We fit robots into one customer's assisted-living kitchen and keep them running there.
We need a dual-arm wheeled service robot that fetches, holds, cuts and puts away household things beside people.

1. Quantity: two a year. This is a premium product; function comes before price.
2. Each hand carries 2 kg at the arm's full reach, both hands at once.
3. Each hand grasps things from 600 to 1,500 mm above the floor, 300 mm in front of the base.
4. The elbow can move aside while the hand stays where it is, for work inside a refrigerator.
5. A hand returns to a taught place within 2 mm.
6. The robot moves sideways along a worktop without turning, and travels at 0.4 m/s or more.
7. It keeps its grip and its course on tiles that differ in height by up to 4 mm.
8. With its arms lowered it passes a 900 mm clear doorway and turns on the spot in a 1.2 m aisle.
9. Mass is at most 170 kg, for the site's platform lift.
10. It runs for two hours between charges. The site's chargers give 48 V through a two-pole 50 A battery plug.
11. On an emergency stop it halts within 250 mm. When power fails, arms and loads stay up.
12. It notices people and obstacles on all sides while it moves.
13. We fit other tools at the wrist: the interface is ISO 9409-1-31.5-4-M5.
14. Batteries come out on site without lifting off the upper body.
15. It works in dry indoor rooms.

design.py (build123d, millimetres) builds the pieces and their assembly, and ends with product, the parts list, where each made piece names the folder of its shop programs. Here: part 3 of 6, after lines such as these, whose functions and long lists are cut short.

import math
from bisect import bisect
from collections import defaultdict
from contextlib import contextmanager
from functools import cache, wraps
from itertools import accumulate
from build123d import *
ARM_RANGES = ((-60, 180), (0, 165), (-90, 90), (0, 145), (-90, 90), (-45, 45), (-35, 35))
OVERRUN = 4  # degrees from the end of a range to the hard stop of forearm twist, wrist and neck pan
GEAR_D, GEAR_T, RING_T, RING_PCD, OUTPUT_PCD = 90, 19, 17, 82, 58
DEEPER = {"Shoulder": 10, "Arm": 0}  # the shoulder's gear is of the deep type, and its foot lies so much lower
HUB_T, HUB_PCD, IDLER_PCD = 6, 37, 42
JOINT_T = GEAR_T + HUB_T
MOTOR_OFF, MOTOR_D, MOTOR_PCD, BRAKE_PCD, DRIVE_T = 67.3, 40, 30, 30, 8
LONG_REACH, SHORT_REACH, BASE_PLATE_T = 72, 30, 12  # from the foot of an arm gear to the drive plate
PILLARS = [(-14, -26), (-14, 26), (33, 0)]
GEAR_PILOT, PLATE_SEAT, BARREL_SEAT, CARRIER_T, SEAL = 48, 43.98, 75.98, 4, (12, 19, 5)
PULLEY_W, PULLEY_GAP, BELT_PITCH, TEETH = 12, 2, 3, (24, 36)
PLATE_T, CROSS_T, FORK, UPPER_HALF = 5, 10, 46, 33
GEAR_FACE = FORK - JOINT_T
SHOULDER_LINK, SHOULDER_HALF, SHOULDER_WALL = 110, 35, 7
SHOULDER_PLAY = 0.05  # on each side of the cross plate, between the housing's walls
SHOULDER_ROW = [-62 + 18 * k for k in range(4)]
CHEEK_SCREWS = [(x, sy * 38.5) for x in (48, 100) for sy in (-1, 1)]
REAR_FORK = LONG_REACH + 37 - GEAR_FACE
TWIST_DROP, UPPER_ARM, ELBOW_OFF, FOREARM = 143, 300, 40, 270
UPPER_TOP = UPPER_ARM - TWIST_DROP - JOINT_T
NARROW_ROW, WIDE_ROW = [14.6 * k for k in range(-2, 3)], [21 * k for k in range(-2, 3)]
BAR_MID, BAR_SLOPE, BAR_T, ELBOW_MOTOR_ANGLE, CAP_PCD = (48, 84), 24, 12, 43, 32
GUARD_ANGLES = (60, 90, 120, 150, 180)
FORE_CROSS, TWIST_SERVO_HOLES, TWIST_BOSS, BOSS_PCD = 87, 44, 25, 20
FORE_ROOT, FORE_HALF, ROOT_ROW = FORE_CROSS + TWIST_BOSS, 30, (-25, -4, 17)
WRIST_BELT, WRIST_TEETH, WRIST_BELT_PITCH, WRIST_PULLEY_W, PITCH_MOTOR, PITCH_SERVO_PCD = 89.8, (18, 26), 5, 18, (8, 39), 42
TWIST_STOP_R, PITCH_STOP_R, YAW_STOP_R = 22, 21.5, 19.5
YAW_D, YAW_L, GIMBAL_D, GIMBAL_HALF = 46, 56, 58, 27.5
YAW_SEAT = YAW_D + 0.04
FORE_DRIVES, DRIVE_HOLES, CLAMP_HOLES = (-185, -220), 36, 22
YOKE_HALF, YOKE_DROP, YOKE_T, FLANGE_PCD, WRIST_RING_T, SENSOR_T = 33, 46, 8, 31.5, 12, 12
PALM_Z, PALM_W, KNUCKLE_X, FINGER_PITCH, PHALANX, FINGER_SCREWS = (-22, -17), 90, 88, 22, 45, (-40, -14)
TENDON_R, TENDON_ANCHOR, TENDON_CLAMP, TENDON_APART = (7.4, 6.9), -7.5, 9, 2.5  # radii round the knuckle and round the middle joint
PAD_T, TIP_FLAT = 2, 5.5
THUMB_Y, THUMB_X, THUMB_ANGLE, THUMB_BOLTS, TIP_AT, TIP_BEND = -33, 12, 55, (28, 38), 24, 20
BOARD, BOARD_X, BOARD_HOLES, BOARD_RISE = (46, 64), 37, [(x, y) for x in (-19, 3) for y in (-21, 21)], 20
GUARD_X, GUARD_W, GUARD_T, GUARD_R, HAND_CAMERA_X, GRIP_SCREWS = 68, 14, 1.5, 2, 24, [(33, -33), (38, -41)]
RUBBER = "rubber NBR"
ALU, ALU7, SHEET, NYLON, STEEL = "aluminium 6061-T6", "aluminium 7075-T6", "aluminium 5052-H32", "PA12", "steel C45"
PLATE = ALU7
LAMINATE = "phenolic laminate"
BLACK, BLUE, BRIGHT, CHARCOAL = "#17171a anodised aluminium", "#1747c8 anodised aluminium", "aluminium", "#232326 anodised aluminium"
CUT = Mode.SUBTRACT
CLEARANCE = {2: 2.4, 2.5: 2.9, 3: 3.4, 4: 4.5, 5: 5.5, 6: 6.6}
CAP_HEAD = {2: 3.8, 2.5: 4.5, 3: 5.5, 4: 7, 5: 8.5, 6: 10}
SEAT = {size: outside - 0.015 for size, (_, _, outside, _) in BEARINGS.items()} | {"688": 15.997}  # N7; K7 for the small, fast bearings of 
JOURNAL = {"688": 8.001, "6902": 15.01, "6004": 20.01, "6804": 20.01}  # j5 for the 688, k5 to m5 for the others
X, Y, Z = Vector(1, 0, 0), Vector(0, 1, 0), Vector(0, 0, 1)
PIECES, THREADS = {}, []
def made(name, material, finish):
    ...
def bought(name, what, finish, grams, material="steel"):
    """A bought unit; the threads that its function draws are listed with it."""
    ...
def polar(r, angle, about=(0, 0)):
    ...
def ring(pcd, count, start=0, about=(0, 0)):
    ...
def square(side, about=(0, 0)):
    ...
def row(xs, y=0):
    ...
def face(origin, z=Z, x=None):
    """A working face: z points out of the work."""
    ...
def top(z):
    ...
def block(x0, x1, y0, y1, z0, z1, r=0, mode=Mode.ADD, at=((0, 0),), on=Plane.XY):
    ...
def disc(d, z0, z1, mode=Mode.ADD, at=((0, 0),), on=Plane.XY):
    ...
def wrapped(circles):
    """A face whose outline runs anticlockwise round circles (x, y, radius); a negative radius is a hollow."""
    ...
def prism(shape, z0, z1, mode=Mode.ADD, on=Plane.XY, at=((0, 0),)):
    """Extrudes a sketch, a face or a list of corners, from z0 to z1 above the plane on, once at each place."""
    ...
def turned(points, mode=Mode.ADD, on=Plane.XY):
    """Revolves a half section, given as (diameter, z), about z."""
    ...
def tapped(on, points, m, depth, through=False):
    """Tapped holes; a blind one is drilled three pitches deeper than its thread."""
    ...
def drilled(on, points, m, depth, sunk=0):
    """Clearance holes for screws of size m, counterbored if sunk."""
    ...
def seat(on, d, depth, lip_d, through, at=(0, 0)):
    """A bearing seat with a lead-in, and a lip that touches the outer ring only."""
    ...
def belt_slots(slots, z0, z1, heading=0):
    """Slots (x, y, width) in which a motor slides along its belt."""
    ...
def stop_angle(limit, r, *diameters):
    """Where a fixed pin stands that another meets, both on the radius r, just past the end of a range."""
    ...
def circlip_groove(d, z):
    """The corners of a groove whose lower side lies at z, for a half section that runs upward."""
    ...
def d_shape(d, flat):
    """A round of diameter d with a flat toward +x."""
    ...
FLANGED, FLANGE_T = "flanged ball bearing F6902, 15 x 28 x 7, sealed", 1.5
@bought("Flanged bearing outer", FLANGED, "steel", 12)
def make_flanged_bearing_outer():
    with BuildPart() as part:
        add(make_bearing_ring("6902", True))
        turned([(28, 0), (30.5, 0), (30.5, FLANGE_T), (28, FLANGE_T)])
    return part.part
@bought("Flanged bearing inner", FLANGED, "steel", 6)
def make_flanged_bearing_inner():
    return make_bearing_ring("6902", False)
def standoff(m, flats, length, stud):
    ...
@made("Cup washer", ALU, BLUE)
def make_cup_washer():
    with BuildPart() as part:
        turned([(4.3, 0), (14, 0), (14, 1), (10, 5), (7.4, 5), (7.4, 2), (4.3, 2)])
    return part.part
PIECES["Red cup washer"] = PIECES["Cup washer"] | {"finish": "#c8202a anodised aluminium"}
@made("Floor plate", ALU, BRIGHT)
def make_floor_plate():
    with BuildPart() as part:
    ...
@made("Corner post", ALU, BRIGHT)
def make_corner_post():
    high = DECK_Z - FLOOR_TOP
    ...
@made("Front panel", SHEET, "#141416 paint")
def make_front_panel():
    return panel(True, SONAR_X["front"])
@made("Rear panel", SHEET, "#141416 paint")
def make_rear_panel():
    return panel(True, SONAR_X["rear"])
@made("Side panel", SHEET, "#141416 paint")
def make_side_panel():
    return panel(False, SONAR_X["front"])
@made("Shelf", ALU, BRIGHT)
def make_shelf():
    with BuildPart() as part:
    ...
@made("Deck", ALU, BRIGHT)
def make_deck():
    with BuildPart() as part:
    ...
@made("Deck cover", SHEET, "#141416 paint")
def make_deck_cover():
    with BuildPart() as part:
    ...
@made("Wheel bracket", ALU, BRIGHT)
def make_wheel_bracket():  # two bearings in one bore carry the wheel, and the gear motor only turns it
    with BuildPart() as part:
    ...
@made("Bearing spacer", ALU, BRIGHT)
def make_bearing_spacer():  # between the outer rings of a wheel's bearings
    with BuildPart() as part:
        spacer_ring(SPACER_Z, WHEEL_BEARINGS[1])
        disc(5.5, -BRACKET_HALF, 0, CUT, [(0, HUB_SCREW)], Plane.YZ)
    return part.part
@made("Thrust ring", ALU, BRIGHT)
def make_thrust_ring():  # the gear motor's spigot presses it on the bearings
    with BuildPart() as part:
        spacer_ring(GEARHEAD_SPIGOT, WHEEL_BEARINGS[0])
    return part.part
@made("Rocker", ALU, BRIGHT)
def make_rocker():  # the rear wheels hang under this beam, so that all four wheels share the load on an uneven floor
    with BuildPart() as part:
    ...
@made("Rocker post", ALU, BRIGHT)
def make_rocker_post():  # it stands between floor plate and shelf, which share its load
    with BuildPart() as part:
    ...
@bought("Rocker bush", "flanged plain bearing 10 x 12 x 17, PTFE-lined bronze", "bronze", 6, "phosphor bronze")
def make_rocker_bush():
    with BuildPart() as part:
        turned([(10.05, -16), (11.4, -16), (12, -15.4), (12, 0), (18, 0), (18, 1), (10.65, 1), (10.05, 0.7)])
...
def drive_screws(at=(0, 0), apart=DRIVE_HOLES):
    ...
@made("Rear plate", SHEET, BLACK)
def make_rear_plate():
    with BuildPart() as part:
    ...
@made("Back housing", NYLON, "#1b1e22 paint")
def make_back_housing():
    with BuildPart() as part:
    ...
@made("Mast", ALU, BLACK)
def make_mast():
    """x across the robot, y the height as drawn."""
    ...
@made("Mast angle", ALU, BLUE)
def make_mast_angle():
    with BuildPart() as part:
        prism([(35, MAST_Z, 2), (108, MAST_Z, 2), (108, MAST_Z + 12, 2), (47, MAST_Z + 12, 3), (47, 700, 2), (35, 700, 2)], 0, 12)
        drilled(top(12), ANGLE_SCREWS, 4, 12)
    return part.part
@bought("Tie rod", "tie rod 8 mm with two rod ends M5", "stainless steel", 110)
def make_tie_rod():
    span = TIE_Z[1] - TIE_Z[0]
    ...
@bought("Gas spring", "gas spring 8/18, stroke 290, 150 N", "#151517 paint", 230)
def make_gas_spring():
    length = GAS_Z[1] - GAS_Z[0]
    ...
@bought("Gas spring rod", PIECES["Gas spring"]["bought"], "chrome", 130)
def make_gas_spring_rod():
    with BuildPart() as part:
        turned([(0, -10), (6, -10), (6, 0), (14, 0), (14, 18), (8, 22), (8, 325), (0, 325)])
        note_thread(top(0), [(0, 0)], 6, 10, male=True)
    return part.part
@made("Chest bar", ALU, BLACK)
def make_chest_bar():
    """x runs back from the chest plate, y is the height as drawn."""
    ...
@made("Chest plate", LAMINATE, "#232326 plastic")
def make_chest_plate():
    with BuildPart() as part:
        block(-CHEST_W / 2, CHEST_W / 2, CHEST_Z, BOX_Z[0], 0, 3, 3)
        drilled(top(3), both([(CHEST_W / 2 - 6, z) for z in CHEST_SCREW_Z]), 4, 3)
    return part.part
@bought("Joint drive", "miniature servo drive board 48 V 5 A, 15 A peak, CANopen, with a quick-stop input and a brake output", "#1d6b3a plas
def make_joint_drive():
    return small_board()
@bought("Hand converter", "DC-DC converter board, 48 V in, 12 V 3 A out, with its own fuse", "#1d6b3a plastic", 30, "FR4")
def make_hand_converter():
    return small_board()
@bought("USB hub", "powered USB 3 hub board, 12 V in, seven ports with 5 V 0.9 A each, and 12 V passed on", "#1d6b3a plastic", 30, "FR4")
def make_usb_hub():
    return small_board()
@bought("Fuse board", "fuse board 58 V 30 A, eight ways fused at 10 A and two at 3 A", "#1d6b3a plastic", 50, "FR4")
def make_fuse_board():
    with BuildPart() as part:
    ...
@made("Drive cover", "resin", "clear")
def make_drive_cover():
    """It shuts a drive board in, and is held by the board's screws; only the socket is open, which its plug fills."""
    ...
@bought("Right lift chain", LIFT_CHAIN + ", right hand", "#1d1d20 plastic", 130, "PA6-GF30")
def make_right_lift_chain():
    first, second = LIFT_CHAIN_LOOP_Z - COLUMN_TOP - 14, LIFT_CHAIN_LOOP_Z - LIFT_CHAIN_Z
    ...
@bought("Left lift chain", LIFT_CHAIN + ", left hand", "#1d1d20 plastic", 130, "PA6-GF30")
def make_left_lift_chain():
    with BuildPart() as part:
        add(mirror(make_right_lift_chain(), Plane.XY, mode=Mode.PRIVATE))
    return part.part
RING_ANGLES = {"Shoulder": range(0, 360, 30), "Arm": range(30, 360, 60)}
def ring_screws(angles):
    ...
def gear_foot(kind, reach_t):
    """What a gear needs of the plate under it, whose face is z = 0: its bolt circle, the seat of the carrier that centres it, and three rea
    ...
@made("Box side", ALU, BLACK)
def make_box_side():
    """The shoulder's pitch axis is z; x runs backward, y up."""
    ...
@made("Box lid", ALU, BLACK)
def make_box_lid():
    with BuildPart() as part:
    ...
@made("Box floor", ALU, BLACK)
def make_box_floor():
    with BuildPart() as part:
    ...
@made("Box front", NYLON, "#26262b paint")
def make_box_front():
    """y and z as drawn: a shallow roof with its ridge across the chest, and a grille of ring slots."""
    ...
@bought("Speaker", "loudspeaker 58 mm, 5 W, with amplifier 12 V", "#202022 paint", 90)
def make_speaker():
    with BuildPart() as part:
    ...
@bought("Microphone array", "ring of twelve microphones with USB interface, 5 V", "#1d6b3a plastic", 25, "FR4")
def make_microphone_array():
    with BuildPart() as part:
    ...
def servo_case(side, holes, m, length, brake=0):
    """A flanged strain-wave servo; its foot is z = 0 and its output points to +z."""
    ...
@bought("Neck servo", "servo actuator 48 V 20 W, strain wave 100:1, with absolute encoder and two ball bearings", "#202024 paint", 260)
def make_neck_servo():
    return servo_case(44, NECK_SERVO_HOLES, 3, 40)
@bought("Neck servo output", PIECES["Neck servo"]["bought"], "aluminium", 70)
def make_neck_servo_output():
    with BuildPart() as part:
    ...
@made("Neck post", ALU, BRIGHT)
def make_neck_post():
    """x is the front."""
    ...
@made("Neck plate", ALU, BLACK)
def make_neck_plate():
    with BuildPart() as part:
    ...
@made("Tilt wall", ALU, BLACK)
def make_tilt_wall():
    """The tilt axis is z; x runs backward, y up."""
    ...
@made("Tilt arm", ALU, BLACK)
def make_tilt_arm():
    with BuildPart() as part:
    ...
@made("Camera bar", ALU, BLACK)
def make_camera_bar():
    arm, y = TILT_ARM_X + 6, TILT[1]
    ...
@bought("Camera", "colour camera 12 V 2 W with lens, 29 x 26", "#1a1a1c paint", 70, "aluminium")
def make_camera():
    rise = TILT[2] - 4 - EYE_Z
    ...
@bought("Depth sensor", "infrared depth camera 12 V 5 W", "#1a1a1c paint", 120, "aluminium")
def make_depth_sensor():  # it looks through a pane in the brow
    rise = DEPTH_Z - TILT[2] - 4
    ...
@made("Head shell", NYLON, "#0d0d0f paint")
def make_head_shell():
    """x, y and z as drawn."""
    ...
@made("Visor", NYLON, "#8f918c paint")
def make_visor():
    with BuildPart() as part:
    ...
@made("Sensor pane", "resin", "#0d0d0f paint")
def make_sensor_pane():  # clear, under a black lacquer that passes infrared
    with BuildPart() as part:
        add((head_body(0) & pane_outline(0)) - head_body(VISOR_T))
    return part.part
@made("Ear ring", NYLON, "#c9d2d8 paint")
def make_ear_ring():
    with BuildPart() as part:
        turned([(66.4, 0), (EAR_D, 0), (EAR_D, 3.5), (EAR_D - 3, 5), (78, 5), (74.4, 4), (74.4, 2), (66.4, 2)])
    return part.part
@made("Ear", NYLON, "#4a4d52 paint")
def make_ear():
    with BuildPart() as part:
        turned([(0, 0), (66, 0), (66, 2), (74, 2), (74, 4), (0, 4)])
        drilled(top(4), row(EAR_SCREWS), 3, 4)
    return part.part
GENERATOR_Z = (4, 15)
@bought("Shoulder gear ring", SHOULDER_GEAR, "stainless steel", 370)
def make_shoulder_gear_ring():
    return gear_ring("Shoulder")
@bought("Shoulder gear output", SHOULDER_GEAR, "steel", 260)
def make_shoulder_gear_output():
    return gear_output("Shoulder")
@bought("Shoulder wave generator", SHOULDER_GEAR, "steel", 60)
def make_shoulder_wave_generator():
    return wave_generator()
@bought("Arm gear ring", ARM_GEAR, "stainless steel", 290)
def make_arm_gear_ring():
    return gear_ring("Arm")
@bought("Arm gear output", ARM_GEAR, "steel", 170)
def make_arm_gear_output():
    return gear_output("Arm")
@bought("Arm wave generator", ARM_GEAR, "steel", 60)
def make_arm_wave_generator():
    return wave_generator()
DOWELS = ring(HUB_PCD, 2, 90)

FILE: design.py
@made("Output hub", ALU7, BLUE)
def make_output_hub():
    """z = 0 lies on the gear's output."""
    with BuildPart() as part:
        turned([(0, -2), (49.4, -2), (49.98, -1.7), (49.98, 0), (67, 0), (67, HUB_T), (20, HUB_T), (20, HUB_T + 2.5), (19, HUB_T + 3), (0, HUB_T + 3)])
        seat(face((0, 0, -2), -Z), SEAT["688"], 8, 14, 11)
        drilled(top(HUB_T), ring(OUTPUT_PCD, 12, 15), 3, HUB_T, 3.2)
        tapped(top(HUB_T), ring(HUB_PCD, 6), 4, HUB_T + 2, True)
        disc(3.98, -2, HUB_T, CUT, DOWELS)
    return part.part


SHAFT_D, SHAFT_NOSE, SHAFT_TAIL, SHAFT_FLATS, PULLEY_FLAT = 10.01, JOINT_T - 5.3, DRIVE_T + PULLEY_GAP + PULLEY_W, (3.3, 4.3), PULLEY_W + 1


COLLAR_Z, BRAKE_FLAT = {LONG_REACH: -19, SHORT_REACH: -8}, 21


def input_shaft(reach):
    """From the hub's bearing to the drive plate's bearing and the pulley. The wave generator sits between a circlip and the collar that the seal runs on."""
    nose, tail, d, collar, (low, high) = SHAFT_NOSE, -reach - SHAFT_TAIL, JOURNAL["688"], COLLAR_Z[reach], GENERATOR_Z
    with BuildPart() as part:
        turned([(0, tail), (7.2, tail), (d, tail + 0.4), (d, -reach), (SHAFT_D, -reach), (SHAFT_D, collar), (SEAL[0], collar + 2), (SEAL[0], low), (SHAFT_D, low), *circlip_groove(SHAFT_D, high),
                (SHAFT_D, nose), (d, nose), (d, JOINT_T + 1.6), (7.2, JOINT_T + 2), (0, JOINT_T + 2)])
        block(SHAFT_FLATS[1], 6, -5, 5, -reach, BRAKE_FLAT - reach, mode=CUT)
        block(SHAFT_FLATS[1], 6, -5, 5, low, nose, mode=CUT)
        block(SHAFT_FLATS[0], 6, -5, 5, tail, tail + PULLEY_FLAT, mode=CUT)
    return part.part


@made("Long input shaft", STEEL, "steel")
def make_long_input_shaft():
    return input_shaft(LONG_REACH)


@made("Short input shaft", STEEL, "steel")
def make_short_input_shaft():
    return input_shaft(SHORT_REACH)


O_RING, O_GROOVE, SEAL_Z = (46, 1), (46.4, 0.7, 2.1), -4.5  # the groove's diameter and its two sides


def seal_carrier(skirt):
    """z = 0 is the gear's foot. Its spigot centres the gear on the housing's bore; an O-ring and a lip seal keep the grease from the brake."""
    pilot, (groove, low, high), bore = GEAR_PILOT - 0.02, O_GROOVE, SEAL[1] - 0.03
    with BuildPart() as part:
        turned([(14, -6), *skirt, (pilot, 0), (pilot, low), (groove, low), (groove, high), (pilot, high), (pilot, 3.1), (pilot - 0.8, 3.5),
                (40, 3.5), (40, 0.8), (bore + 0.6, 0.8), (bore, 0.5), (bore, SEAL_Z), (14, SEAL_Z)])
    return part.part


@made("Plate seal carrier", ALU7, BRIGHT)
def make_plate_seal_carrier():
    d = PLATE_SEAT + 0.04
    return seal_carrier([(d - 1, -6), (d, -5.5), (d, 0)])


@made("Barrel seal carrier", ALU7, BRIGHT)
def make_barrel_seal_carrier():
    d = BARREL_SEAT + 0.05
    return seal_carrier([(28, -6), (28, -CARRIER_T), (d - 1, -CARRIER_T), (d, 0.5 - CARRIER_T), (d, 0)])

@bought("Shaft seal", "radial shaft seal 12 x 19 x 5, NBR", "black rubber", 2, RUBBER)
def make_shaft_seal():  # its lip faces the gear
    shaft, outside, wide = SEAL
    with BuildPart() as part:
        turned([(shaft + 1, 0), (outside, 0), (outside, wide), (outside - 2, wide), (outside - 2, 1.2), (shaft + 2.4, 1.2), (shaft + 2.4, 4.2), (shaft + 0.8, 4.2), (shaft - 0.2, 3.4)])
    return part.part


def brake():
    with BuildPart() as part:
        turned([(14, 0), (40, 0), (40, 20), (14, 20), (14, 17.1), (32.4, 17.1), (32.4, 13.9), (14, 13.9)])
        tapped(face((0, 0, 0), -Z), ring(BRAKE_PCD, 2, 90), 3, 6)
    return part.part


def brake_disc():
    with BuildPart() as part:
        disc(13.4, 10, 20)
        disc(32, 14, 17)
        prism(d_shape(10.04, 4.32), 10, 20, CUT)
    return part.part


# Each brake holds more than its joint's rated torque and slips below its peak: 85 N m at the shoulder, 40 N m at twist and elbow
BRAKES = {kind: f"permanent-magnet brake 24 V 8 W, {torque} N m, closed without current" for kind, torque in (("Shoulder", 0.7), ("Arm", 0.4))}


@bought("Shoulder brake", BRAKES["Shoulder"], "#2a2a2e paint", 130)
def make_shoulder_brake():
    return brake()


@bought("Shoulder brake disc", BRAKES["Shoulder"], "steel", 20)
def make_shoulder_brake_disc():
    return brake_disc()


@bought("Arm brake", BRAKES["Arm"], "#2a2a2e paint", 130)
def make_arm_brake():
    return brake()


@bought("Arm brake disc", BRAKES["Arm"], "steel", 20)
def make_arm_brake_disc():
    return brake_disc()


def motor(length):
    """The face is z = 0, the case stands above it and the shaft points down."""
    with BuildPart() as part:
        turned([(6.1, -2), (16, -2), (16, 0), (MOTOR_D, 0), (MOTOR_D, length - 1), (MOTOR_D - 2, length), (0, length), (0, 40.1), (20.2, 40.1), (20.2, 9.9), (6.1, 9.9)])
        disc(3.8, length, length + 1, at=ring(MOTOR_D - 7, 4, 45))
        tapped(face((0, 0, 0), -Z), [(x - MOTOR_OFF, y) for x, y in MOTOR_SCREWS], 3, 7)
    return part.part


def rotor():
    tip = -DRIVE_T - PULLEY_GAP - PULLEY_W
    with BuildPart() as part:
        turned([(0, tip), (6, tip), (6, 10), (20, 10), (20, 40), (0, 40)])
        block(2.5, 4, -3, 3, tip, tip + PULLEY_W + 1, mode=CUT)
    return part.part


def encoder():
    with BuildPart() as part:
        turned([(0, 0), (28, 0), (28, 9), (26, 10), (0, 10)])
        block(12, 19, -4, 4, 1, 8)
    return part.part


MOTORS = {"Shoulder": ("brushless motor 48 V 200 W, 0.42 N m, with multi-turn absolute encoder", 80), "Arm": ("brushless motor 48 V 100 W, 0.25 N m, with multi-turn absolute encoder", 46),
          "Torso": ("brushless motor 48 V 200 W, 0.42 N m, with spring brake and multi-turn absolute encoder", 104)}


@bought("Shoulder motor", MOTORS["Shoulder"][0], "#202024 paint", 430)
def make_shoulder_motor():
    return motor(MOTORS["Shoulder"][1])


@bought("Shoulder motor rotor", MOTORS["Shoulder"][0], "steel", 80)
def make_shoulder_motor_rotor():
    return rotor()


@bought("Shoulder motor encoder", MOTORS["Shoulder"][0], "#2b2b2d plastic", 15, "PA6")
def make_shoulder_motor_encoder():
    return encoder()


@bought("Arm motor", MOTORS["Arm"][0], BLUE, 230)
def make_arm_motor():
    return motor(MOTORS["Arm"][1])


@bought("Arm motor rotor", MOTORS["Arm"][0], "steel", 80)
def make_arm_motor_rotor():
    return rotor()


@bought("Arm motor encoder", MOTORS["Arm"][0], "#2b2b2d plastic", 15, "PA6")
def make_arm_motor_encoder():
    return encoder()


@bought("Torso motor", MOTORS["Torso"][0], "#202024 paint", 580)
def make_torso_motor():
    return motor(MOTORS["Torso"][1])


@bought("Torso motor rotor", MOTORS["Torso"][0], "steel", 80)
def make_torso_motor_rotor():
    return rotor()


@bought("Torso motor encoder", MOTORS["Torso"][0], "#2b2b2d plastic", 15, "PA6")
def make_torso_motor_encoder():
    return encoder()


def pulley_d(teeth, pitch):
    """An HTD pulley's tip diameter."""
    return teeth * pitch / math.pi - 0.25 * pitch


def pulley(teeth, pitch, bore, flanged, w=PULLEY_W, key=None):
    """An HTD pulley with a set screw, and its keyway (width and depth) if it has one, toward +x. One of each pair has no flanges, so that the belt slides on."""
    d = pulley_d(teeth, pitch)
    with BuildPart() as part:
        disc(d, 0, w)
        disc(0.6 * pitch, 0, w, CUT, ring(d - 0.2 * pitch, teeth, 180 / teeth))
        for z in (0, w - 1) if flanged else ():
            disc(d + 5, z, z + 1)
        disc(bore + 0.03, 0, w, CUT)
        if key:
            block(0, bore / 2 + key[1], -key[0] / 2 - 0.01, key[0] / 2 + 0.01, 0, w, mode=CUT)
        tapped(face((d / 2, 0, w / 2), X), [(0, 0)], 3, d / 2 - (bore / 2 + key[1] if key else 0), True)
    return part.part


def belt(teeth, pitch, centres, w=PULLEY_W):
    """The belt round a large pulley at the origin and a small one on +x; its teeth are left off"""
    small, large = (pulley_d(n, pitch) / 2 for n in teeth)
    with BuildPart() as part:
        prism(wrapped([(0, 0, large + 0.4 * pitch), (centres, 0, small + 0.4 * pitch)]), 1.5, w - 1.5)
        prism(wrapped([(0, 0, large), (centres, 0, small)]), 1.5, w - 1.5, CUT)
    return part.part


@bought("Motor pulley", "toothed pulley HTD 3M, 24 teeth, bore 6, without flanges", "aluminium", 11, "aluminium")
def make_motor_pulley():
    return pulley(TEETH[0], BELT_PITCH, 6, False)


@bought("Gear pulley", "toothed pulley HTD 3M, 36 teeth, bore 8, with two flanges", "aluminium", 26, "aluminium")
def make_gear_pulley():
    return pulley(TEETH[1], BELT_PITCH, 8, True)


@bought("Belt", "toothed belt HTD 225-3M-9", "black rubber", 5, "rubber")
def make_belt():
    return belt(TEETH, BELT_PITCH, MOTOR_OFF)


def drive_seats(z):
    """Bearing seat, brake screws and motor seat of a drive plate whose inner face lies at z."""
    seat(top(z), SEAT["688"], 5, 14, DRIVE_T)
    drilled(face((0, 0, z - DRIVE_T), -Z), ring(BRAKE_PCD, 2, 90), 3, DRIVE_T, 3.2)
    motor_seat(z)


@made("Drive plate", ALU7, BLACK)
def make_drive_plate():
    with BuildPart() as part:
        prism(wrapped([(MOTOR_OFF, 0, 20), (*PILLARS[1], 8), (0, 0, 23), (*PILLARS[0], 8)]), -DRIVE_T, 0)
        drive_seats(0)
        disc(8.02, -DRIVE_T, 0, CUT, PILLARS)
    return part.part


def pillar(length):
    """One spigot is pressed into the gear's plate and the other centres the drive plate, which so lines up with the gear."""
    foot, head = 1 - BASE_PLATE_T, length + DRIVE_T - 0.5
    with BuildPart() as part:
        turned([(0, foot), (7.2, foot), (8.02, foot + 0.4), (8.02, 0), (11, 0), (11, length), (7.99, length), (7.99, head - 0.4), (7.2, head), (0, head)])
        tapped(top(head), [(0, 0)], 4, 10)
    return part.part


@made("Arm pillar", ALU7, BRIGHT)
def make_arm_pillar():
    return pillar(LONG_REACH - BASE_PLATE_T)


@made("Shoulder pillar", ALU7, BRIGHT)
def make_shoulder_pillar():
    return pillar(LONG_REACH - BASE_PLATE_T - DEEPER["Shoulder"])


@made("Idler stub", ALU7, BLACK)
def make_idler_stub():
    """z = 0 is the inner face of the cheek that it is pressed into."""
    with BuildPart() as part:
        turned([(14, -1.5), (28, -1.5), (28, 0), (22.04, 0), (22.04, 5.6), (21.4, 6), (JOURNAL["6804"], 6), (JOURNAL["6804"], 13.6), (19.2, 14), (14, 14)])
    return part.part


@made("Idler ring", ALU7, BLUE)
def make_idler_ring():
    with BuildPart() as part:
        turned([(SEAT["6804"], 0), (54, 0), (54, 7), (32.6, 7), (SEAT["6804"], 6.7)])
        tapped(top(7), ring(IDLER_PCD, 6), 4, 7, True)
    return part.part


CLAMP_RISE, CLAMP_BORE, CLAMP_SCREWS = 9, 12.5, [(0, -CLAMP_HOLES / 2), (0, CLAMP_HOLES / 2)]


@made("Loom clamp", ALU, BLUE)
def make_loom_clamp():
    """One of two like halves, which the screws draw shut on a rubber sleeve; the loom runs along x."""
    with BuildPart() as part:
        block(-8, 8, -16, 16, 0, CLAMP_RISE - 0.5)
        disc(CLAMP_BORE, -8, 8, CUT, [(0, CLAMP_RISE)], Plane.YZ)
        drilled(top(CLAMP_RISE), CLAMP_SCREWS, 3, CLAMP_RISE)
    return part.part


@cache
def make_sleeve(lead):
    """A slit sleeve that is opened round the lead."""
    with BuildPart() as part:
        turned([(lead, -8), (CLAMP_BORE + 0.4, -8), (CLAMP_BORE + 0.4, 8), (lead, 8)])
        block(0, CLAMP_BORE, -0.2, 0.2, -8, 8, mode=CUT)
    return part.part


# ---------------------------------------------------------------- shoulder and upper arm
def hub_holes(t):
    """Pilot, two dowels and six screws of whatever is bolted to an output hub."""
    disc(20.04, 0, t, CUT)
    disc(4.04, 0, t, CUT, DOWELS)
    drilled(top(t), ring(HUB_PCD, 6), 4, t)


def idler_holes(t):
    disc(28, 0, t, CUT)
    drilled(top(t), ring(IDLER_PCD, 6), 4, t)


def barrel(kind, reach, *sides):
    """The round part of a joint housing, from the drive plate up to the gear's foot; the brake's lead leaves toward one of the sides."""
    disc(GEAR_D, -reach, -DEEPER[kind])
    disc(72, -reach, 0, CUT)
    disc(BARREL_SEAT, -DEEPER[kind] - CARRIER_T, -DEEPER[kind], CUT)
    for side in sides:
        disc(5.5, 30, 46, CUT, on=face((0, 0, 10 - reach), side))
    drive_seats(-reach)


@made("Shoulder cross plate", ALU7, BLACK)
def make_shoulder_cross_plate():
    """The pitch axis is z; x runs forward."""
    with BuildPart() as part:
        block(GEAR_FACE - LONG_REACH, 28, SHOULDER_PLAY - SHOULDER_HALF, SHOULDER_HALF - SHOULDER_PLAY, 0, CROSS_T)
        hub_holes(CROSS_T)
        for sy in (-1, 1):
            tapped(face((GEAR_FACE, sy * SHOULDER_HALF, CROSS_T / 2), Y * sy), row(SHOULDER_ROW), 4, 9)
    return part.part


SHOULDER_CLAMP = (72, -30)


@made("Shoulder housing", ALU7, BLACK)
def make_shoulder_housing():
    """The roll axis is z; x runs inward to the pitch joint."""
    outer, web, foot = SHOULDER_HALF + SHOULDER_WALL, -LONG_REACH - DRIVE_T, -DEEPER["Shoulder"]
    walls = [(0, sy * (outer - SHOULDER_WALL / 2)) for sy in (-1, 1)]
    with BuildPart() as part:
        with BuildSketch(top(-LONG_REACH)):
            Circle(GEAR_D / 2)
            with Locations(*[(SHOULDER_LINK / 2, sy * (outer - SHOULDER_WALL / 2)) for sy in (-1, 1)]):
                Rectangle(SHOULDER_LINK, SHOULDER_WALL)
            fillet(vertices().filter_by(lambda v: 5 < v.X < 40), 8.5)
        extrude(amount=LONG_REACH + foot)
        block(50, SHOULDER_LINK, -SHOULDER_WALL / 2, SHOULDER_WALL / 2, foot, 0, at=walls)
        with BuildSketch(top(web)):
            Circle(GEAR_D / 2)
            with Locations((SHOULDER_LINK / 2, 0)):
                Rectangle(SHOULDER_LINK, 2 * outer)
            fillet(vertices().filter_by(lambda v: 5 < v.X < 40), 8.5)
        extrude(amount=DRIVE_T)
        block(40, SHOULDER_LINK, -SHOULDER_WALL / 2, SHOULDER_WALL / 2, web - 16, web, at=walls)
        barrel("Shoulder", LONG_REACH, -Y, Y)
        tapped(top(foot), ring_screws(RING_ANGLES["Shoulder"]), 3, 9)
        tapped(face((0, 0, web - 16), -Z), CHEEK_SCREWS, 3, 8)
        for sy in (-1, 1):
            wall = face((0, sy * outer, 0), Y * sy, Z)
            drilled(wall, row(SHOULDER_ROW, sy * (SHOULDER_LINK - CROSS_T / 2)), 4, SHOULDER_WALL)
            tapped(wall, row([SHOULDER_CLAMP[1] + v * CLAMP_HOLES / 2 for v in (-1, 1)], sy * SHOULDER_CLAMP[0]), 3, SHOULDER_WALL, True)
    return part.part


@made("Shoulder cheek", ALU7, BLACK)
def make_shoulder_cheek():
    outer = SHOULDER_HALF + SHOULDER_WALL + 1
    with BuildPart() as part:
        prism(wrapped([(0, 0, 28), (46, 6 - outer, 6), (SHOULDER_LINK - 3, 3 - outer, 3), (SHOULDER_LINK - 3, outer - 3, 3), (46, outer - 6, 6)]), 0, PLATE_T)
        disc(22, 0, PLATE_T, CUT)
        disc(36, 0, PLATE_T, CUT, [(MOTOR_OFF + 5, 0)])
        drilled(top(PLATE_T), CHEEK_SCREWS, 3, PLATE_T)
    return part.part


TWIST_ROW_X, FORK_CLAMP = TWIST_DROP - BASE_PLATE_T / 2, (104, 18)


def shoulder_plate(r, inner, outer):
    """A plate of the upper arm's fork; x runs down the arm and y outward."""
    prism(wrapped([(0, 0, r), *inner, (TWIST_DROP - 2, -36, 2), (TWIST_DROP - 2, 36, 2), *outer]), 0, PLATE_T)
    drilled(top(PLATE_T), [(TWIST_ROW_X, y) for y in NARROW_ROW], 4, PLATE_T)


@made("Shoulder front plate", PLATE, CHARCOAL)
def make_shoulder_front_plate():
    with BuildPart() as part:
        shoulder_plate(27, [(60, -89, -60), (104, -8, 30)], [(104, 8, 30), (60, 89, -60)])
        hub_holes(PLATE_T)
    return part.part


@made("Shoulder rear plate", PLATE, CHARCOAL)
def make_shoulder_rear_plate():
    with BuildPart() as part:
        shoulder_plate(29, [(76, -56, -55)], [(70, 2, 50)])
        idler_holes(PLATE_T)
        tapped(top(PLATE_T), [(FORK_CLAMP[0] + y, FORK_CLAMP[1]) for _, y in CLAMP_SCREWS], 2.5, PLATE_T, True)
    return part.part


TWIST_HALF, TWIST_COVER_SCREWS = 46, (-10, 30, 68)


@made("Twist plate", ALU7, BLACK)
def make_twist_plate():
    """The twist gear hangs on z = 0; x runs backward."""
    half = [(-FORK, 38), (-22, TWIST_HALF, 20), (REAR_FORK - 10, TWIST_HALF, 6), (REAR_FORK, 38)]
    with BuildPart() as part:
        prism(half + [(p[0], -p[1], *p[2:]) for p in half[::-1]], -BASE_PLATE_T, 0)
        gear_foot("Arm", BASE_PLATE_T)
        disc(32, -BASE_PLATE_T, 0, CUT, [(57, 0)])
        for x, out in ((-FORK, -X), (REAR_FORK, X)):
            tapped(face((x, 0, -BASE_PLATE_T / 2), out), row(NARROW_ROW), 4, 9)
        for sy in (-1, 1):
            tapped(face((0, sy * TWIST_HALF, -BASE_PLATE_T / 2), Y * sy), row(TWIST_COVER_SCREWS), 3, 7)
    return part.part


@made("Twist cover", ALU, BLACK)
def make_twist_cover():
    """It shields the twist joint's motor and belt; x runs backward, y up the arm."""
    with BuildPart() as part:
        prism([(-22, 0, 2), (REAR_FORK - 2, 0, 2), (REAR_FORK - 2, 74, 8), (REAR_FORK - 18, 92, 8), (-8, 92, 8), (-22, 74, 8)], 0, 2)
        drilled(top(2), row(TWIST_COVER_SCREWS, BASE_PLATE_T / 2), 3, 2)
    return part.part


UPPER_W = 95


@made("Upper cross plate", ALU7, BLACK)
def make_upper_cross_plate():
    with BuildPart() as part:
        block(-UPPER_W / 2, UPPER_W / 2, -UPPER_HALF, UPPER_HALF, 0, CROSS_T)
        hub_holes(CROSS_T)
        for sy in (-1, 1):
            tapped(face((0, sy * UPPER_HALF, CROSS_T / 2), Y * sy), row(WIDE_ROW), 4, 7.5)  # the middle one stops short of the dowel's hole
    return part.part


# From here on a plate's x runs backward and its y up the arm, from the elbow's axis.
def on_bar(along, across=0):
    return polar(across, BAR_SLOPE + 90, polar(along, BAR_SLOPE, BAR_MID))


TOP_ROW = row([ELBOW_OFF + x for x in WIDE_ROW], UPPER_TOP - CROSS_T / 2)
BAR_ROW = [on_bar(t - 5) for t in WIDE_ROW]
ELBOW_MOTOR = polar(MOTOR_OFF, ELBOW_MOTOR_ANGLE)
UPPER_FRONT, UPPER_REAR = ELBOW_OFF - UPPER_W / 2 - 2, ELBOW_OFF + UPPER_W / 2 + 2
BAR_DRIVE_AT, BAR_DRIVE_OFF = -27, 16


@made("Upper outer plate", PLATE, CHARCOAL)
def make_upper_outer_plate():
    slope = math.tan(math.radians(BAR_SLOPE))
    low = lambda x: BAR_MID[1] + (x - BAR_MID[0]) * slope - 8.5
    with BuildPart() as part:
        prism([(UPPER_FRONT, UPPER_TOP, 2), (UPPER_FRONT, low(UPPER_FRONT), 2), (UPPER_REAR, low(UPPER_REAR), 2), (UPPER_REAR, UPPER_TOP, 2)], 0, PLATE_T)
        drilled(top(PLATE_T), TOP_ROW + BAR_ROW, 4, PLATE_T)
    return part.part


@made("Upper inner plate", PLATE, CHARCOAL)
def make_upper_inner_plate():
    with BuildPart() as part:
        prism(wrapped([(0, 0, 28), (UPPER_REAR - 50, 55, 50), (UPPER_REAR - 2, UPPER_TOP - 2, 2), (UPPER_FRONT + 2, UPPER_TOP - 2, 2), (UPPER_FRONT - 25, 50, -25)]), 0, PLATE_T)
        disc(22, 0, PLATE_T, CUT)
        disc(22, 0, PLATE_T, CUT, [ELBOW_MOTOR])
        drilled(top(PLATE_T), TOP_ROW + BAR_ROW, 4, PLATE_T)
        tapped(top(PLATE_T), ring(CAP_PCD, 4, 0, ELBOW_MOTOR), 2.5, PLATE_T, True)
    return part.part


@made("Belt cap", ALU, BLUE)
def make_belt_cap():
    with BuildPart() as part:
        prism([(x, y, 4) for x, y in ring(42, 8)], 0, 3)
        disc(7, 0, 3, CUT)
        drilled(top(3), ring(CAP_PCD, 4), 2.5, 3)
    return part.part


ELBOW_RING_ANGLES, ELBOW_WAYS = (0, 240, 300), [(79, 57), (79, 73)]


def elbow_housing():
    """The elbow's axis is z, and the gear stands on z = 0; x points to the motor."""
    turn = lambda p: polar(math.hypot(*p), math.degrees(math.atan2(p[1], p[0])) - ELBOW_MOTOR_ANGLE)
    bar = [turn(on_bar(t, n * BAR_T / 2)) for t, n in ((-52, -1), (42, -1), (42, 1), (-52, 1))]
    outer, inner = UPPER_HALF - GEAR_FACE, -UPPER_HALF - GEAR_FACE
    with BuildPart() as part:
        prism(wrapped([(0, 0, GEAR_D / 2), (*turn((66, 40)), 24), (*bar[1], 0), (*bar[2], 0), (*bar[3], 0)]), -SHORT_REACH - DRIVE_T, -SHORT_REACH)
        disc(11, -SHORT_REACH - DRIVE_T, -SHORT_REACH, CUT, [turn(p) for p in ELBOW_WAYS])
        prism(bar, inner, outer)
        barrel("Arm", SHORT_REACH, Y)
        tapped(top(0), ring_screws(GUARD_ANGLES + ELBOW_RING_ANGLES), 3, 11)
        tapped(top(outer), [turn(p) for p in BAR_ROW], 4, 9)
        tapped(face((0, 0, inner), -Z), [(x, -y) for x, y in map(turn, BAR_ROW)], 4, 9)
        back = Plane((*turn(on_bar(BAR_DRIVE_AT, BAR_T / 2)), -GEAR_FACE), x_dir=polar(1, BAR_SLOPE - ELBOW_MOTOR_ANGLE), z_dir=polar(1, BAR_SLOPE - ELBOW_MOTOR_ANGLE + 90))
        tapped(back, drive_screws((0, -BAR_DRIVE_OFF)) + drive_screws((0, BAR_DRIVE_OFF)), 3, 7)
    return part.part


@made("Left elbow housing", ALU7, BLACK)
def make_left_elbow_housing():
    return elbow_housing()


@made("Right elbow housing", ALU7, BLACK)
def make_right_elbow_housing():
    with BuildPart() as part:
        add(mirror(elbow_housing(), Plane.XZ, mode=Mode.PRIVATE))
    return part.part


@made("Elbow guard", LAMINATE, "#b9c24e plastic")
def make_elbow_guard():
    with BuildPart() as part:
        disc(GEAR_D + 4, 0, 3)
        disc(69.5, 0, 3, CUT)
        prism([(0, 0), polar(140, -70), polar(140, 0), polar(140, 70)], 0, 3, Mode.INTERSECT)
        drilled(top(3), [polar(RING_PCD / 2, a - GUARD_ANGLES[2]) for a in GUARD_ANGLES], 3, 3)
    return part.part


# ---------------------------------------------------------------- forearm and wrist
FORE_CLAMPS = (-19, 19)
TWIST_STOPS = [polar(TWIST_STOP_R, 180 + s * stop_angle(ARM_RANGES[4][1], TWIST_STOP_R, 6, 6)) for s in (-1, 1)]  # the pin in the forearm's root meets these
FORE_ROW = row([ELBOW_OFF + x for x in NARROW_ROW], -FORE_CROSS - CROSS_T / 2)


def elbow_plate(r, holes):
    low = -FORE_CROSS - CROSS_T
    with BuildPart() as part:
        prism(wrapped([(0, 0, r), (-32, -63, -38), (ELBOW_OFF - 35, low, 2), (ELBOW_OFF + 35, low, 2), (ELBOW_OFF + 5, -50, 36)]), 0, PLATE_T)
        holes(PLATE_T)
        drilled(top(PLATE_T), FORE_ROW, 4, PLATE_T)
    return part.part


@made("Elbow outer plate", PLATE, CHARCOAL)
def make_elbow_outer_plate():
    return elbow_plate(27, hub_holes)


@made("Elbow inner plate", PLATE, CHARCOAL)
def make_elbow_inner_plate():
    return elbow_plate(29, idler_holes)


FLAG_T, FLAG_ANGLE = 2, 60


@made("Home flag", SHEET, BRIGHT)
def make_home_flag():
    """It lies under one of the elbow hub's screws, and is sighted on a hole of the gear's ring when the encoder's zero is set; x runs outward."""
    half = [(-6, 6, 3), (8, 6, 0.5), (8, 8, 0.5), (15, 8, 1), (15, 3, 1), (22, 3, 1)]
    with BuildPart() as part:
        prism([(x, -y, r) for x, y, r in half] + half[::-1], 0, FLAG_T)
        drilled(top(FLAG_T), [(0, 0)], 4, FLAG_T)
    return part.part


@made("Forearm cross plate", ALU7, BLACK)
def make_forearm_cross_plate():
    with BuildPart() as part:
        block(-37, 37, -FORK, FORK, 0, CROSS_T)
        disc(31, 0, CROSS_T, CUT)
        disc(5.98, 0, CROSS_T, CUT, TWIST_STOPS)
        tapped(top(CROSS_T), square(TWIST_SERVO_HOLES), 4, CROSS_T, True)
        for sy in (-1, 1):
            tapped(face((0, sy * FORK, CROSS_T / 2), Y * sy), row(NARROW_ROW), 4, 9)
        tapped(face((37, 0, CROSS_T / 2), X), row([v + y for v in FORE_CLAMPS for _, y in CLAMP_SCREWS]), 3, 9)
    return part.part


@bought("Twist servo", "servo actuator 48 V 40 W, strain wave size 14, 100:1, with power-off brake 0.12 N m, absolute encoder and crossed-roller bearing", "#202024 paint", 420)
def make_twist_servo():
    return servo_case(56, TWIST_SERVO_HOLES, 4, 40, 8)

@bought("Twist servo output", PIECES["Twist servo"]["bought"], "#d9dadb paint", 60, "aluminium")
def make_twist_servo_output():
    with BuildPart() as part:
        disc(30, -9.95, TWIST_BOSS)
        tapped(top(TWIST_BOSS), ring(BOSS_PCD, 4, 45), 4, 8)
    return part.part


FORE_FRONT, FORE_COVER_SCREWS = -38, (-14, 14)


@made("Forearm root", ALU7, BLACK)
def make_forearm_root():
    with BuildPart() as part:
        block(FORE_FRONT, 28, -FORE_HALF, FORE_HALF, 0, CROSS_T)
        drilled(top(CROSS_T), ring(BOSS_PCD, 4, 45), 4, CROSS_T)
        disc(5.98, 0, CROSS_T, CUT, [(-TWIST_STOP_R, 0)])
        for sy in (-1, 1):
            tapped(face((0, sy * FORE_HALF, CROSS_T / 2), Y * sy), row(ROOT_ROW), 4, 9)
        tapped(face((FORE_FRONT, 0, CROSS_T / 2), -X), row(FORE_COVER_SCREWS), 3, 6)
    return part.part


# A forearm plate's x runs backward from the twist axis.
PITCH_GEAR = (0, WRIST_BELT - FOREARM)
PITCH_MOTOR_AT = (PITCH_MOTOR[0], PITCH_GEAR[1] + PITCH_MOTOR[1])
ROOT_SCREWS, STAR_SCREWS = row(ROOT_ROW, -FORE_ROOT - CROSS_T / 2), ring(20, 2, 0, PITCH_MOTOR_AT)


def forearm_blank():
    prism(wrapped([(0, -FOREARM, 22), (82, -248, -60), (-14, -162, 61), (26, -FORE_ROOT - 2, 4), (FORE_FRONT + 2, -FORE_ROOT, 2), (FORE_FRONT + 40, -195, 40), (-62, -246, -40)]), 0, PLATE_T)
    disc(SEAT["6902"], 0, PLATE_T, CUT, [(0, -FOREARM)])
    disc(5.98, 0, PLATE_T, CUT, [(0, PITCH_STOP_R - FOREARM)])
    drilled(top(PLATE_T), ROOT_SCREWS, 4, PLATE_T)


@made("Forearm outer plate", PLATE, CHARCOAL)
def make_forearm_outer_plate():
    with BuildPart() as part:
        forearm_blank()
        belt_slots([(*PITCH_GEAR, 16)] + [(x, y, CLEARANCE[3]) for x, y in ring(PITCH_SERVO_PCD, 4, 0, PITCH_GEAR) + STAR_SCREWS], 0, PLATE_T, 90)
    return part.part


@made("Forearm inner plate", PLATE, CHARCOAL)
def make_forearm_inner_plate():
    with BuildPart() as part:
        forearm_blank()
        belt_slots([(*PITCH_MOTOR_AT, 27)], 0, PLATE_T, 90)
        tapped(top(PLATE_T), [p for y in FORE_DRIVES for p in drive_screws((0, y))], 2.5, PLATE_T, True)
    return part.part


@made("Star cap", ALU, BLUE)
def make_star_cap():
    with BuildPart() as part:
        disc(32, 0, 3)
        disc(6, 0, 3, CUT, ring(32, 10, 18))
        drilled(top(3), ring(20, 2), 3, 3)
    return part.part


FORE_COVER_DRIVE = (0, -58)


@made("Forearm cover", ALU, BLACK)
def make_forearm_cover():
    half = FORE_HALF + PLATE_T
    with BuildPart() as part:
        prism([(-half, 6, 3), (-half, -62, 6), (8 - half, -78, 4), (half - 8, -78, 4), (half, -62, 6), (half, 6, 3)], 0, 3)
        block(-20, 20, -2.5, 2.5, 0, 3, 2, CUT, [(0, y) for y in (-14, -24, -34)])
        drilled(top(3), row(FORE_COVER_SCREWS), 3, 3)
        tapped(top(3), drive_screws(FORE_COVER_DRIVE), 3, 3, True)
    return part.part


PITCH_SERVO = "servo actuator 48 V 40 W with its motor beside a strain wave gear size 14, 100:1, with power-off brake 0.1 N m and absolute encoder"


def pitch_servo(hand):
    """Its foot is z = 0 and its shaft points to +z; x runs backward, and the motor lies toward the elbow."""
    beside = (PITCH_MOTOR[0], hand * PITCH_MOTOR[1])
    with BuildPart() as part:
        prism(wrapped([(0, 0, 26), (*beside, 14)]), -12, 0)
        disc(52, -36, -12)
        disc(26, -2 * FORE_HALF - 12, -12, at=[beside])
        disc(12.1, -20, 0, CUT)
        tapped(top(0), ring(PITCH_SERVO_PCD, 4) + ring(20, 2, 0, beside), 3, 7)
    return part.part


@bought("Left pitch servo", PITCH_SERVO + ", left hand", "#202024 paint", 400)
def make_left_pitch_servo():
    return pitch_servo(1)


@bought("Right pitch servo", PITCH_SERVO + ", right hand", "#202024 paint", 400)
def make_right_pitch_servo():
    return pitch_servo(-1)


WRIST_PULLEY_Z, KEY_W, KEY_L, KEY_TOPS = FORE_HALF + PLATE_T + 4, 5, 14, (7.5, 9.5)  # how far the keys of servo and gimbal stand from their axes
KEY_Z = WRIST_PULLEY_Z + WRIST_PULLEY_W / 2


def pitch_servo_shaft():
    tip = WRIST_PULLEY_Z + WRIST_PULLEY_W - FORE_HALF
    with BuildPart() as part:
        disc(12, -19.95, tip)
        block(4, KEY_TOPS[0], -2, 2, tip - 2 - KEY_L, tip - 2)  # key DIN 6885, 4 x 4
    return part.part


@bought("Left pitch servo shaft", PITCH_SERVO + ", left hand", "steel", 40)
def make_left_pitch_servo_shaft():
    return pitch_servo_shaft()


@bought("Right pitch servo shaft", PITCH_SERVO + ", right hand", "steel", 40)
def make_right_pitch_servo_shaft():
    return pitch_servo_shaft()


@bought("Forearm pulley", "toothed pulley HTD 5M, 18 teeth, bore 12 with keyway, without flanges", "blackened steel", 60)
def make_forearm_pulley():
    return pulley(WRIST_TEETH[0], WRIST_BELT_PITCH, 12, False, WRIST_PULLEY_W, (4, 1.8))


@bought("Wrist pulley", "toothed pulley HTD 5M, 26 teeth, bore 15 with keyway, with two flanges", BLACK, 48, "aluminium")
def make_wrist_pulley():
    with BuildPart() as part:
        add(pulley(WRIST_TEETH[1], WRIST_BELT_PITCH, 15.01, True, WRIST_PULLEY_W, (5, 2.3)))
        disc(5, 0, WRIST_PULLEY_W, CUT, ring(26, 4, 45))
    return part.part


@bought("Wrist belt", "toothed belt HTD 290-5M-15, steel cord", "#b9b9b4 rubber", 16, "rubber")
def make_wrist_belt():
    return belt(WRIST_TEETH, WRIST_BELT_PITCH, WRIST_BELT, WRIST_PULLEY_W)


def key_outline():
    return wrapped([(way * (KEY_L - KEY_W) / 2, 0, KEY_W / 2) for way in (-1, 1)])


@bought("Wrist key", "parallel key DIN 6885 A, 5 x 5 x 14", "steel", 3)
def make_wrist_key():
    with BuildPart() as part:
        prism(key_outline(), -KEY_W, 0)
    return part.part


PITCH_STOP, STOP_GROOVE = ARM_RANGES[5][1] + OVERRUN, (6.6, 5)  # the groove's width and depth


@made("Wrist gimbal", ALU7, BLACK)
def make_wrist_gimbal():
    """The pitch axis is z, the yaw axis x. A pin in each forearm plate runs in a groove, whose ends are the stops."""
    tip, low, d, step, half = WRIST_PULLEY_Z + WRIST_PULLEY_W, -FORE_HALF - PLATE_T - 0.5, JOURNAL["6902"], FORE_HALF - FLANGE_T, GIMBAL_HALF
    with BuildPart() as part:
        turned([(0, low), (d - 0.8, low), (d, low + 0.4), (d, -step), (18, -step), (18, -half), (GIMBAL_D, -half), (GIMBAL_D, half), (18, half), (18, step), (d, step), (d, tip - 0.4), (d - 0.8, tip), (0, tip)])
        disc(YAW_SEAT, -GIMBAL_D, GIMBAL_D, CUT, on=Plane.YZ)
        prism(key_outline(), -KEY_W, 0, CUT, face((KEY_TOPS[1], 0, KEY_Z), X, Z))
        for z in (-half, half - STOP_GROOVE[1]):
            with BuildSketch(top(z)):
                SlotArc(Edge.make_circle(PITCH_STOP_R, start_angle=90 - PITCH_STOP, end_angle=90 + PITCH_STOP), STOP_GROOVE[0])
            extrude(amount=STOP_GROOVE[1], mode=CUT)
        for sy in (-1, 1):
            drilled(face((0, sy * GIMBAL_D / 2, 0), Y * sy), [(0, 0)], 3, 8, 3.2)
    return part.part


YAW_STOPS = [polar(YAW_STOP_R, 180 + s * stop_angle(ARM_RANGES[6][1], YAW_STOP_R, 4, CAP_HEAD[3])) for s in (-1, 1)]  # the pin in each yoke cheek meets the heads of two screws


@bought("Yaw servo", "servo actuator 48 V 20 W, strain wave size 11, 100:1, through shaft, with power-off brake 0.06 N m and absolute encoder", "#202024 paint", 290)
def make_yaw_servo():
    end = YAW_L / 2
    with BuildPart() as part:
        turned([(6.1, -end), (YAW_D - 1, -end), (YAW_D, 0.5 - end), (YAW_D, end - 0.5), (YAW_D - 1, end), (6.1, end)])
        for s in (-1, 1):
            tapped(face((s * YAW_D / 2, 0, 0), X * s), [(0, 0)], 3, 6)
            tapped(face((0, 0, s * end), Z * s), YAW_STOPS, 3, 7)
    return part.part


@bought("Yaw servo output", PIECES["Yaw servo"]["bought"], "aluminium", 35)
def make_yaw_servo_output():
    thick = YOKE_HALF - YAW_L / 2 - 0.05
    with BuildPart() as part:
        disc(6, -YOKE_HALF, YOKE_HALF)
        for sz in (-1, 1):
            horn = face((0, 0, sz * YOKE_HALF), Z * sz)
            disc(28, -thick, 0, on=horn)
            tapped(horn, ring(BOSS_PCD, 4, 45), 3, thick, True)
    return part.part


YOKE_SCREWS = (-12, 12)


@made("Yoke cheek", ALU7, BLACK)
def make_yoke_cheek():
    """x runs toward the hand."""
    with BuildPart() as part:
        prism(wrapped([(0, 0, 17), (YOKE_DROP + YOKE_T - 1, -19, 1), (YOKE_DROP + YOKE_T - 1, 19, 1)]), 0, 4)
        drilled(top(4), ring(BOSS_PCD, 4, 45) + [(YOKE_DROP + YOKE_T / 2, y) for y in YOKE_SCREWS], 3, 4)
        disc(3.98, 0, 4, CUT, [(YAW_STOP_R, 0)])
    return part.part


@made("Wrist guard", LAMINATE, "#b9c24e plastic")
def make_wrist_guard():
    with BuildPart() as part:
        disc(38, 0, 2)
        disc(8, 0, 2, CUT)
        drilled(top(2), ring(BOSS_PCD, 4, 45), 3, 2)
    return part.part


@made("Yoke block", ALU7, BLACK)
def make_yoke_block():
    with BuildPart() as part:
        block(-YOKE_HALF, YOKE_HALF, -20, 20, 0, YOKE_T)
        drilled(top(YOKE_T), ring(FLANGE_PCD, 4, 45), 5, YOKE_T, 4)
        disc(20.02, 0, 3.5, CUT)  # it centres the force sensor
        for sx in (-1, 1):
            tapped(face((sx * YOKE_HALF, 0, YOKE_T / 2), X * sx), row(YOKE_SCREWS), 3, 7)
    return part.part


SENSOR_SCREWS, SENSOR_SCREW_SUNK = ring(FLANGE_PCD, 4)[1:], 5.5  # the pin hole takes the fourth one's place


@made("Wrist ring", ALU7, BLUE)
def make_wrist_ring():
    """The tool's side is z = 0. Its threads, its centre of 20 H7 and its pin hole of 5 H7 are those of ISO 9409-1-31.5-4-M5."""
    tool = face((0, 0, 0), -Z)
    with BuildPart() as part:
        turned([(20.02, 0), (71, 0), (72, 0.5), (72, WRIST_RING_T - 0.5), (71, WRIST_RING_T), (20.02, WRIST_RING_T)])
        tapped(tool, ring(FLANGE_PCD, 4, 45), 5, WRIST_RING_T, True)
        drilled(tool, SENSOR_SCREWS, 5, WRIST_RING_T, SENSOR_SCREW_SUNK)
        disc(5.01, 0, WRIST_RING_T, CUT, [(FLANGE_PCD / 2, 0)])
    return part.part


@bought("Force sensor", "six-axis force and torque sensor 12 V, CAN, 200 N, 10 N m", "#1a1a1c paint", 130, "aluminium")
def make_force_sensor():
    with BuildPart() as part:
        disc(67, 0, SENSOR_T)
        disc(20, -3, SENSOR_T + 3)
        tapped(top(SENSOR_T), ring(FLANGE_PCD, 4, 45), 5, 7.5)
        tapped(face((0, 0, 0), -Z), ring(FLANGE_PCD, 4), 5, 7.5)
    return part.part


# ---------------------------------------------------------------- hand: x along the fingers, z out of the back
FINGER_Y = [FINGER_PITCH * (k - 1.5) for k in range(4)]
KNUCKLE_RISE = 8
HAND_CAMERA_SCREWS = [(HAND_CAMERA_X, -6), (HAND_CAMERA_X, 6)]


@made("Palm", ALU7, BRIGHT)
def make_palm():
    half = [(0, 24), (14, PALM_W / 2, 8), (KNUCKLE_X - 10, PALM_W / 2, 2)]
    with BuildPart() as part:
        prism(half + [(p[0], -p[1], *p[2:]) for p in half[::-1]], *PALM_Z)
        block(0, 8, -24, 24, PALM_Z[1], 18)
        drilled(face((8, 0, 0), X), ring(FLANGE_PCD, 4, 45), 5, 8)
        tapped(top(PALM_Z[1]), [(KNUCKLE_X + x, y) for x in FINGER_SCREWS for y in FINGER_Y], 2, 5, True)
        tapped(top(PALM_Z[1]), [(BOARD_X + x, y) for x, y in BOARD_HOLES], 2.5, 5, True)
        drilled(top(PALM_Z[1]), [(x, sy * THUMB_Y) for x in THUMB_BOLTS for sy in (-1, 1)], 3, 5)
        drilled(top(PALM_Z[1]), HAND_CAMERA_SCREWS, 2, 5)
        for sy in (-1, 1):
            tapped(face((GUARD_X, sy * PALM_W / 2, sum(PALM_Z) / 2), Y * sy), [(0, 0)], 2, 5.5)
    return part.part


@bought("Finger motor", "micro gear motor 12 V 2 W, worm output 0.6 N m, with encoder", "#4a4b50 paint", 26)
def make_finger_motor():
    with BuildPart() as part:
        block(-44, -10, -7, 7, -KNUCKLE_RISE, 7, 1)
        block(-11, 0, -7, 7, -7, 7)
        disc(14, -7, 7, on=Plane.XZ)
        disc(11.1, -7, 7, CUT, on=Plane.XZ)
        drilled(top(7), row(FINGER_SCREWS), 2, 15)
        tapped(top(7), [(TENDON_ANCHOR, 0)], 2, 14, True)
    return part.part


KNUCKLE_PINS, PHALANX_GAP = row((-2.8, 2.8)), 14.7

@bought("Finger motor output", PIECES["Finger motor"]["bought"], "brass", 6, "brass")
def make_finger_motor_output():
    with BuildPart() as part:
        disc(11, -7.3, 7.3, on=Plane.XZ)
        disc(2.5, -8, 8, CUT, KNUCKLE_PINS, Plane.XZ)
    return part.part


@made("First phalanx", ALU7, BRIGHT)
def make_first_phalanx():
    """Both pivots run along z, and the finger curls toward -y."""
    with BuildPart() as part:
        prism(wrapped([(0, 0, 7), (PHALANX, 0, 6.5)]), -10, 10)
        block(-11, 11, -PHALANX_GAP / 2, PHALANX_GAP / 2, -8, 8, 3.5, CUT, row((0, PHALANX)), Plane.XZ)
        disc(2.48, -10, 10, CUT, KNUCKLE_PINS)
        disc(2.98, -10, 10, CUT, [(PHALANX, 0)])
        disc(5.1, 10, PHALANX - 10, CUT, on=Plane.YZ)  # for the tendons' guide
    return part.part


GUIDE_ENDS = (11, PHALANX - 11)


@bought("Tendon guide", "polished ceramic thread guide tube 5 x 2 x 23, with rounded mouths", "#e8e2d4 plastic", 1, "ceramic")
def make_tendon_guide():
    near, far = GUIDE_ENDS
    with BuildPart() as part:
        turned([(2, near, 1.4), (5, near), (5, far), (2, far, 1.4)])
    return part.part


@made("Finger pad", RUBBER, "#3a3a3d rubber")
def make_finger_pad():
    with BuildPart() as part:
        block(-9, 9, -6, 6, 0, PAD_T, 2)
    return part.part


@made("Palm pad", RUBBER, "#3a3a3d rubber")
def make_palm_pad():
    with BuildPart() as part:
        block(48, KNUCKLE_X - 12, 4 - PALM_W / 2, PALM_W / 2 - 4, 0, PAD_T, 3)
    return part.part


TIP_TONGUE = 16


@made("Second phalanx", ALU7, BRIGHT)
def make_second_phalanx():
    at = lambda along, across: polar(across, 90 - TIP_BEND, polar(along, -TIP_BEND, (TIP_AT, 0)))
    with BuildPart() as part:
        prism(wrapped([(0, 0, 6.5), (*at(-3, -4), 2), (*at(0, -4), 0), (*at(2, -5.5), -2), (*at(TIP_TONGUE - 1, -2.5), 1), (*at(TIP_TONGUE - 1, 2.5), 1), (*at(2, 5.5), -2), (*at(0, 6), 0), (*at(-4, 2), 4.5)]), -7, 7)
        disc(3.04, -7, 7, CUT)
        for s in (-1, 1):  # each tendon is drawn tight through a hole of its own, clamped by a set screw and knotted behind it
            disc(1.6, -8, 8, CUT, [(TENDON_CLAMP, s * TENDON_APART)], Plane.XZ)
            tapped(face((0, 0, 7 * s), Z * s), [(TENDON_CLAMP, 0)], 2, 7.4 - TENDON_APART)
    return part.part


@made("Fingertip", NYLON, "#e4e4e6 plastic")
def make_fingertip():
    """x runs from the tongue's root to the tip."""
    rows = ((2, 7, 9.5), (14, 7, 9.5), (24, 5.6, 8), (30, 3, 5))
    with BuildPart() as part:
        for x, high, wide in rows:
            with BuildSketch(Plane.YZ.offset(x)):
                RectangleRounded(2 * high, 2 * wide, 0.6 * high)
        loft()
        block(0, TIP_TONGUE + 0.2, -3.6, 3.6, -7.1, 7.1, mode=CUT)
        block(0, 30, -8, -TIP_FLAT, -10, 10, mode=CUT)
    return part.part


THUMB_FACE, THUMB_HALF = 40, 10.5


def grip_block_holes():
    """For the palm, and for a gripping plate on either side."""
    tapped(face((0, PALM_Z[0], 0), Y), row(THUMB_BOLTS), 3, 6)
    tapped(top(THUMB_HALF), GRIP_SCREWS, 2, 7)
    tapped(face((0, 0, -THUMB_HALF), -Z), [(x, -y) for x, y in GRIP_SCREWS], 2, 7)


@made("Thumb block", ALU7, BRIGHT)
def make_thumb_block():
    """x along the hand and y out of its back; the thumb's motor lies on the slope."""
    root, tip = (THUMB_X, PALM_Z[0]), polar(THUMB_FACE, -THUMB_ANGLE, (THUMB_X, PALM_Z[0]))
    with BuildPart() as part:
        prism([root, tip, (tip[0] + 8, tip[1] + 6, 2), (tip[0] + 8, PALM_Z[0])], -THUMB_HALF, THUMB_HALF)
        slope = Plane((*root, 0), x_dir=polar(1, -THUMB_ANGLE), z_dir=polar(1, -THUMB_ANGLE - 90))
        tapped(slope, row([THUMB_FACE + 10 + x for x in FINGER_SCREWS]), 2, 6)
        grip_block_holes()
    return part.part


@made("Heel block", ALU7, BRIGHT)
def make_heel_block():  # it carries a second gripping plate at the little finger's edge, so that the work lies square on both
    with BuildPart() as part:
        prism([(23, PALM_Z[0]), (23, -30, 3), (33, -45, 3), (43, -45, 2), (43, PALM_Z[0])], -THUMB_HALF, THUMB_HALF)
        grip_block_holes()
    return part.part


@made("Thumb plate", ALU, BRIGHT)
def make_thumb_plate():
    with BuildPart() as part:
        prism([(22, -25, 2), (35, -47, 4), (66, -56, 6), (72, -40, 6), (54, -25, 3)], 0, 2)
        drilled(top(2), GRIP_SCREWS, 2, 2)
    return part.part


GRIP_PAD_T = 4


@made("Grip pad", RUBBER, "#3a3a3d rubber")
def make_grip_pad():  # its edge stands 1.5 beyond that of the gripping plate
    with BuildPart() as part:
        prism([(46, -25, 2), (46, -50, 2), (67, -58, 6), (74, -39.5, 6), (56.5, -25, 3)], 0, GRIP_PAD_T)
    return part.part


@bought("Hand camera", "USB board camera 5 V 1 W with lens", "#1a1a1c paint", 15, "aluminium")
def make_hand_camera():
    with BuildPart() as part:
        block(-7, 7, -10, 10, -20, 0, 1)
        disc(12, 7, 16, at=[(0, -11)], on=Plane.YZ)
        tapped(top(0), [(0, y) for _, y in HAND_CAMERA_SCREWS], 2, 4)
    return part.part


@made("Hand board", "FR4", "green")
def make_hand_board():
    with BuildPart() as part:
        block(-BOARD[0] / 2, BOARD[0] / 2, -BOARD[1] / 2, BOARD[1] / 2, 0, 1.6)
        disc(2.7, 0, 1.6, CUT, BOARD_HOLES)
    return part.part


@bought("Board spacer", "hexagon spacer M2.5 x 20, male and female", "brass", 3, "brass")
def make_board_spacer():
    return standoff(2.5, 4.5, BOARD_RISE, 4.5)


GUARD_PATH = [(side * (PALM_W / 2 + GUARD_T), z) for side, z in ((1, PALM_Z[0] - 1), (1, 10), (-1, 10), (-1, PALM_Z[0] - 1))]
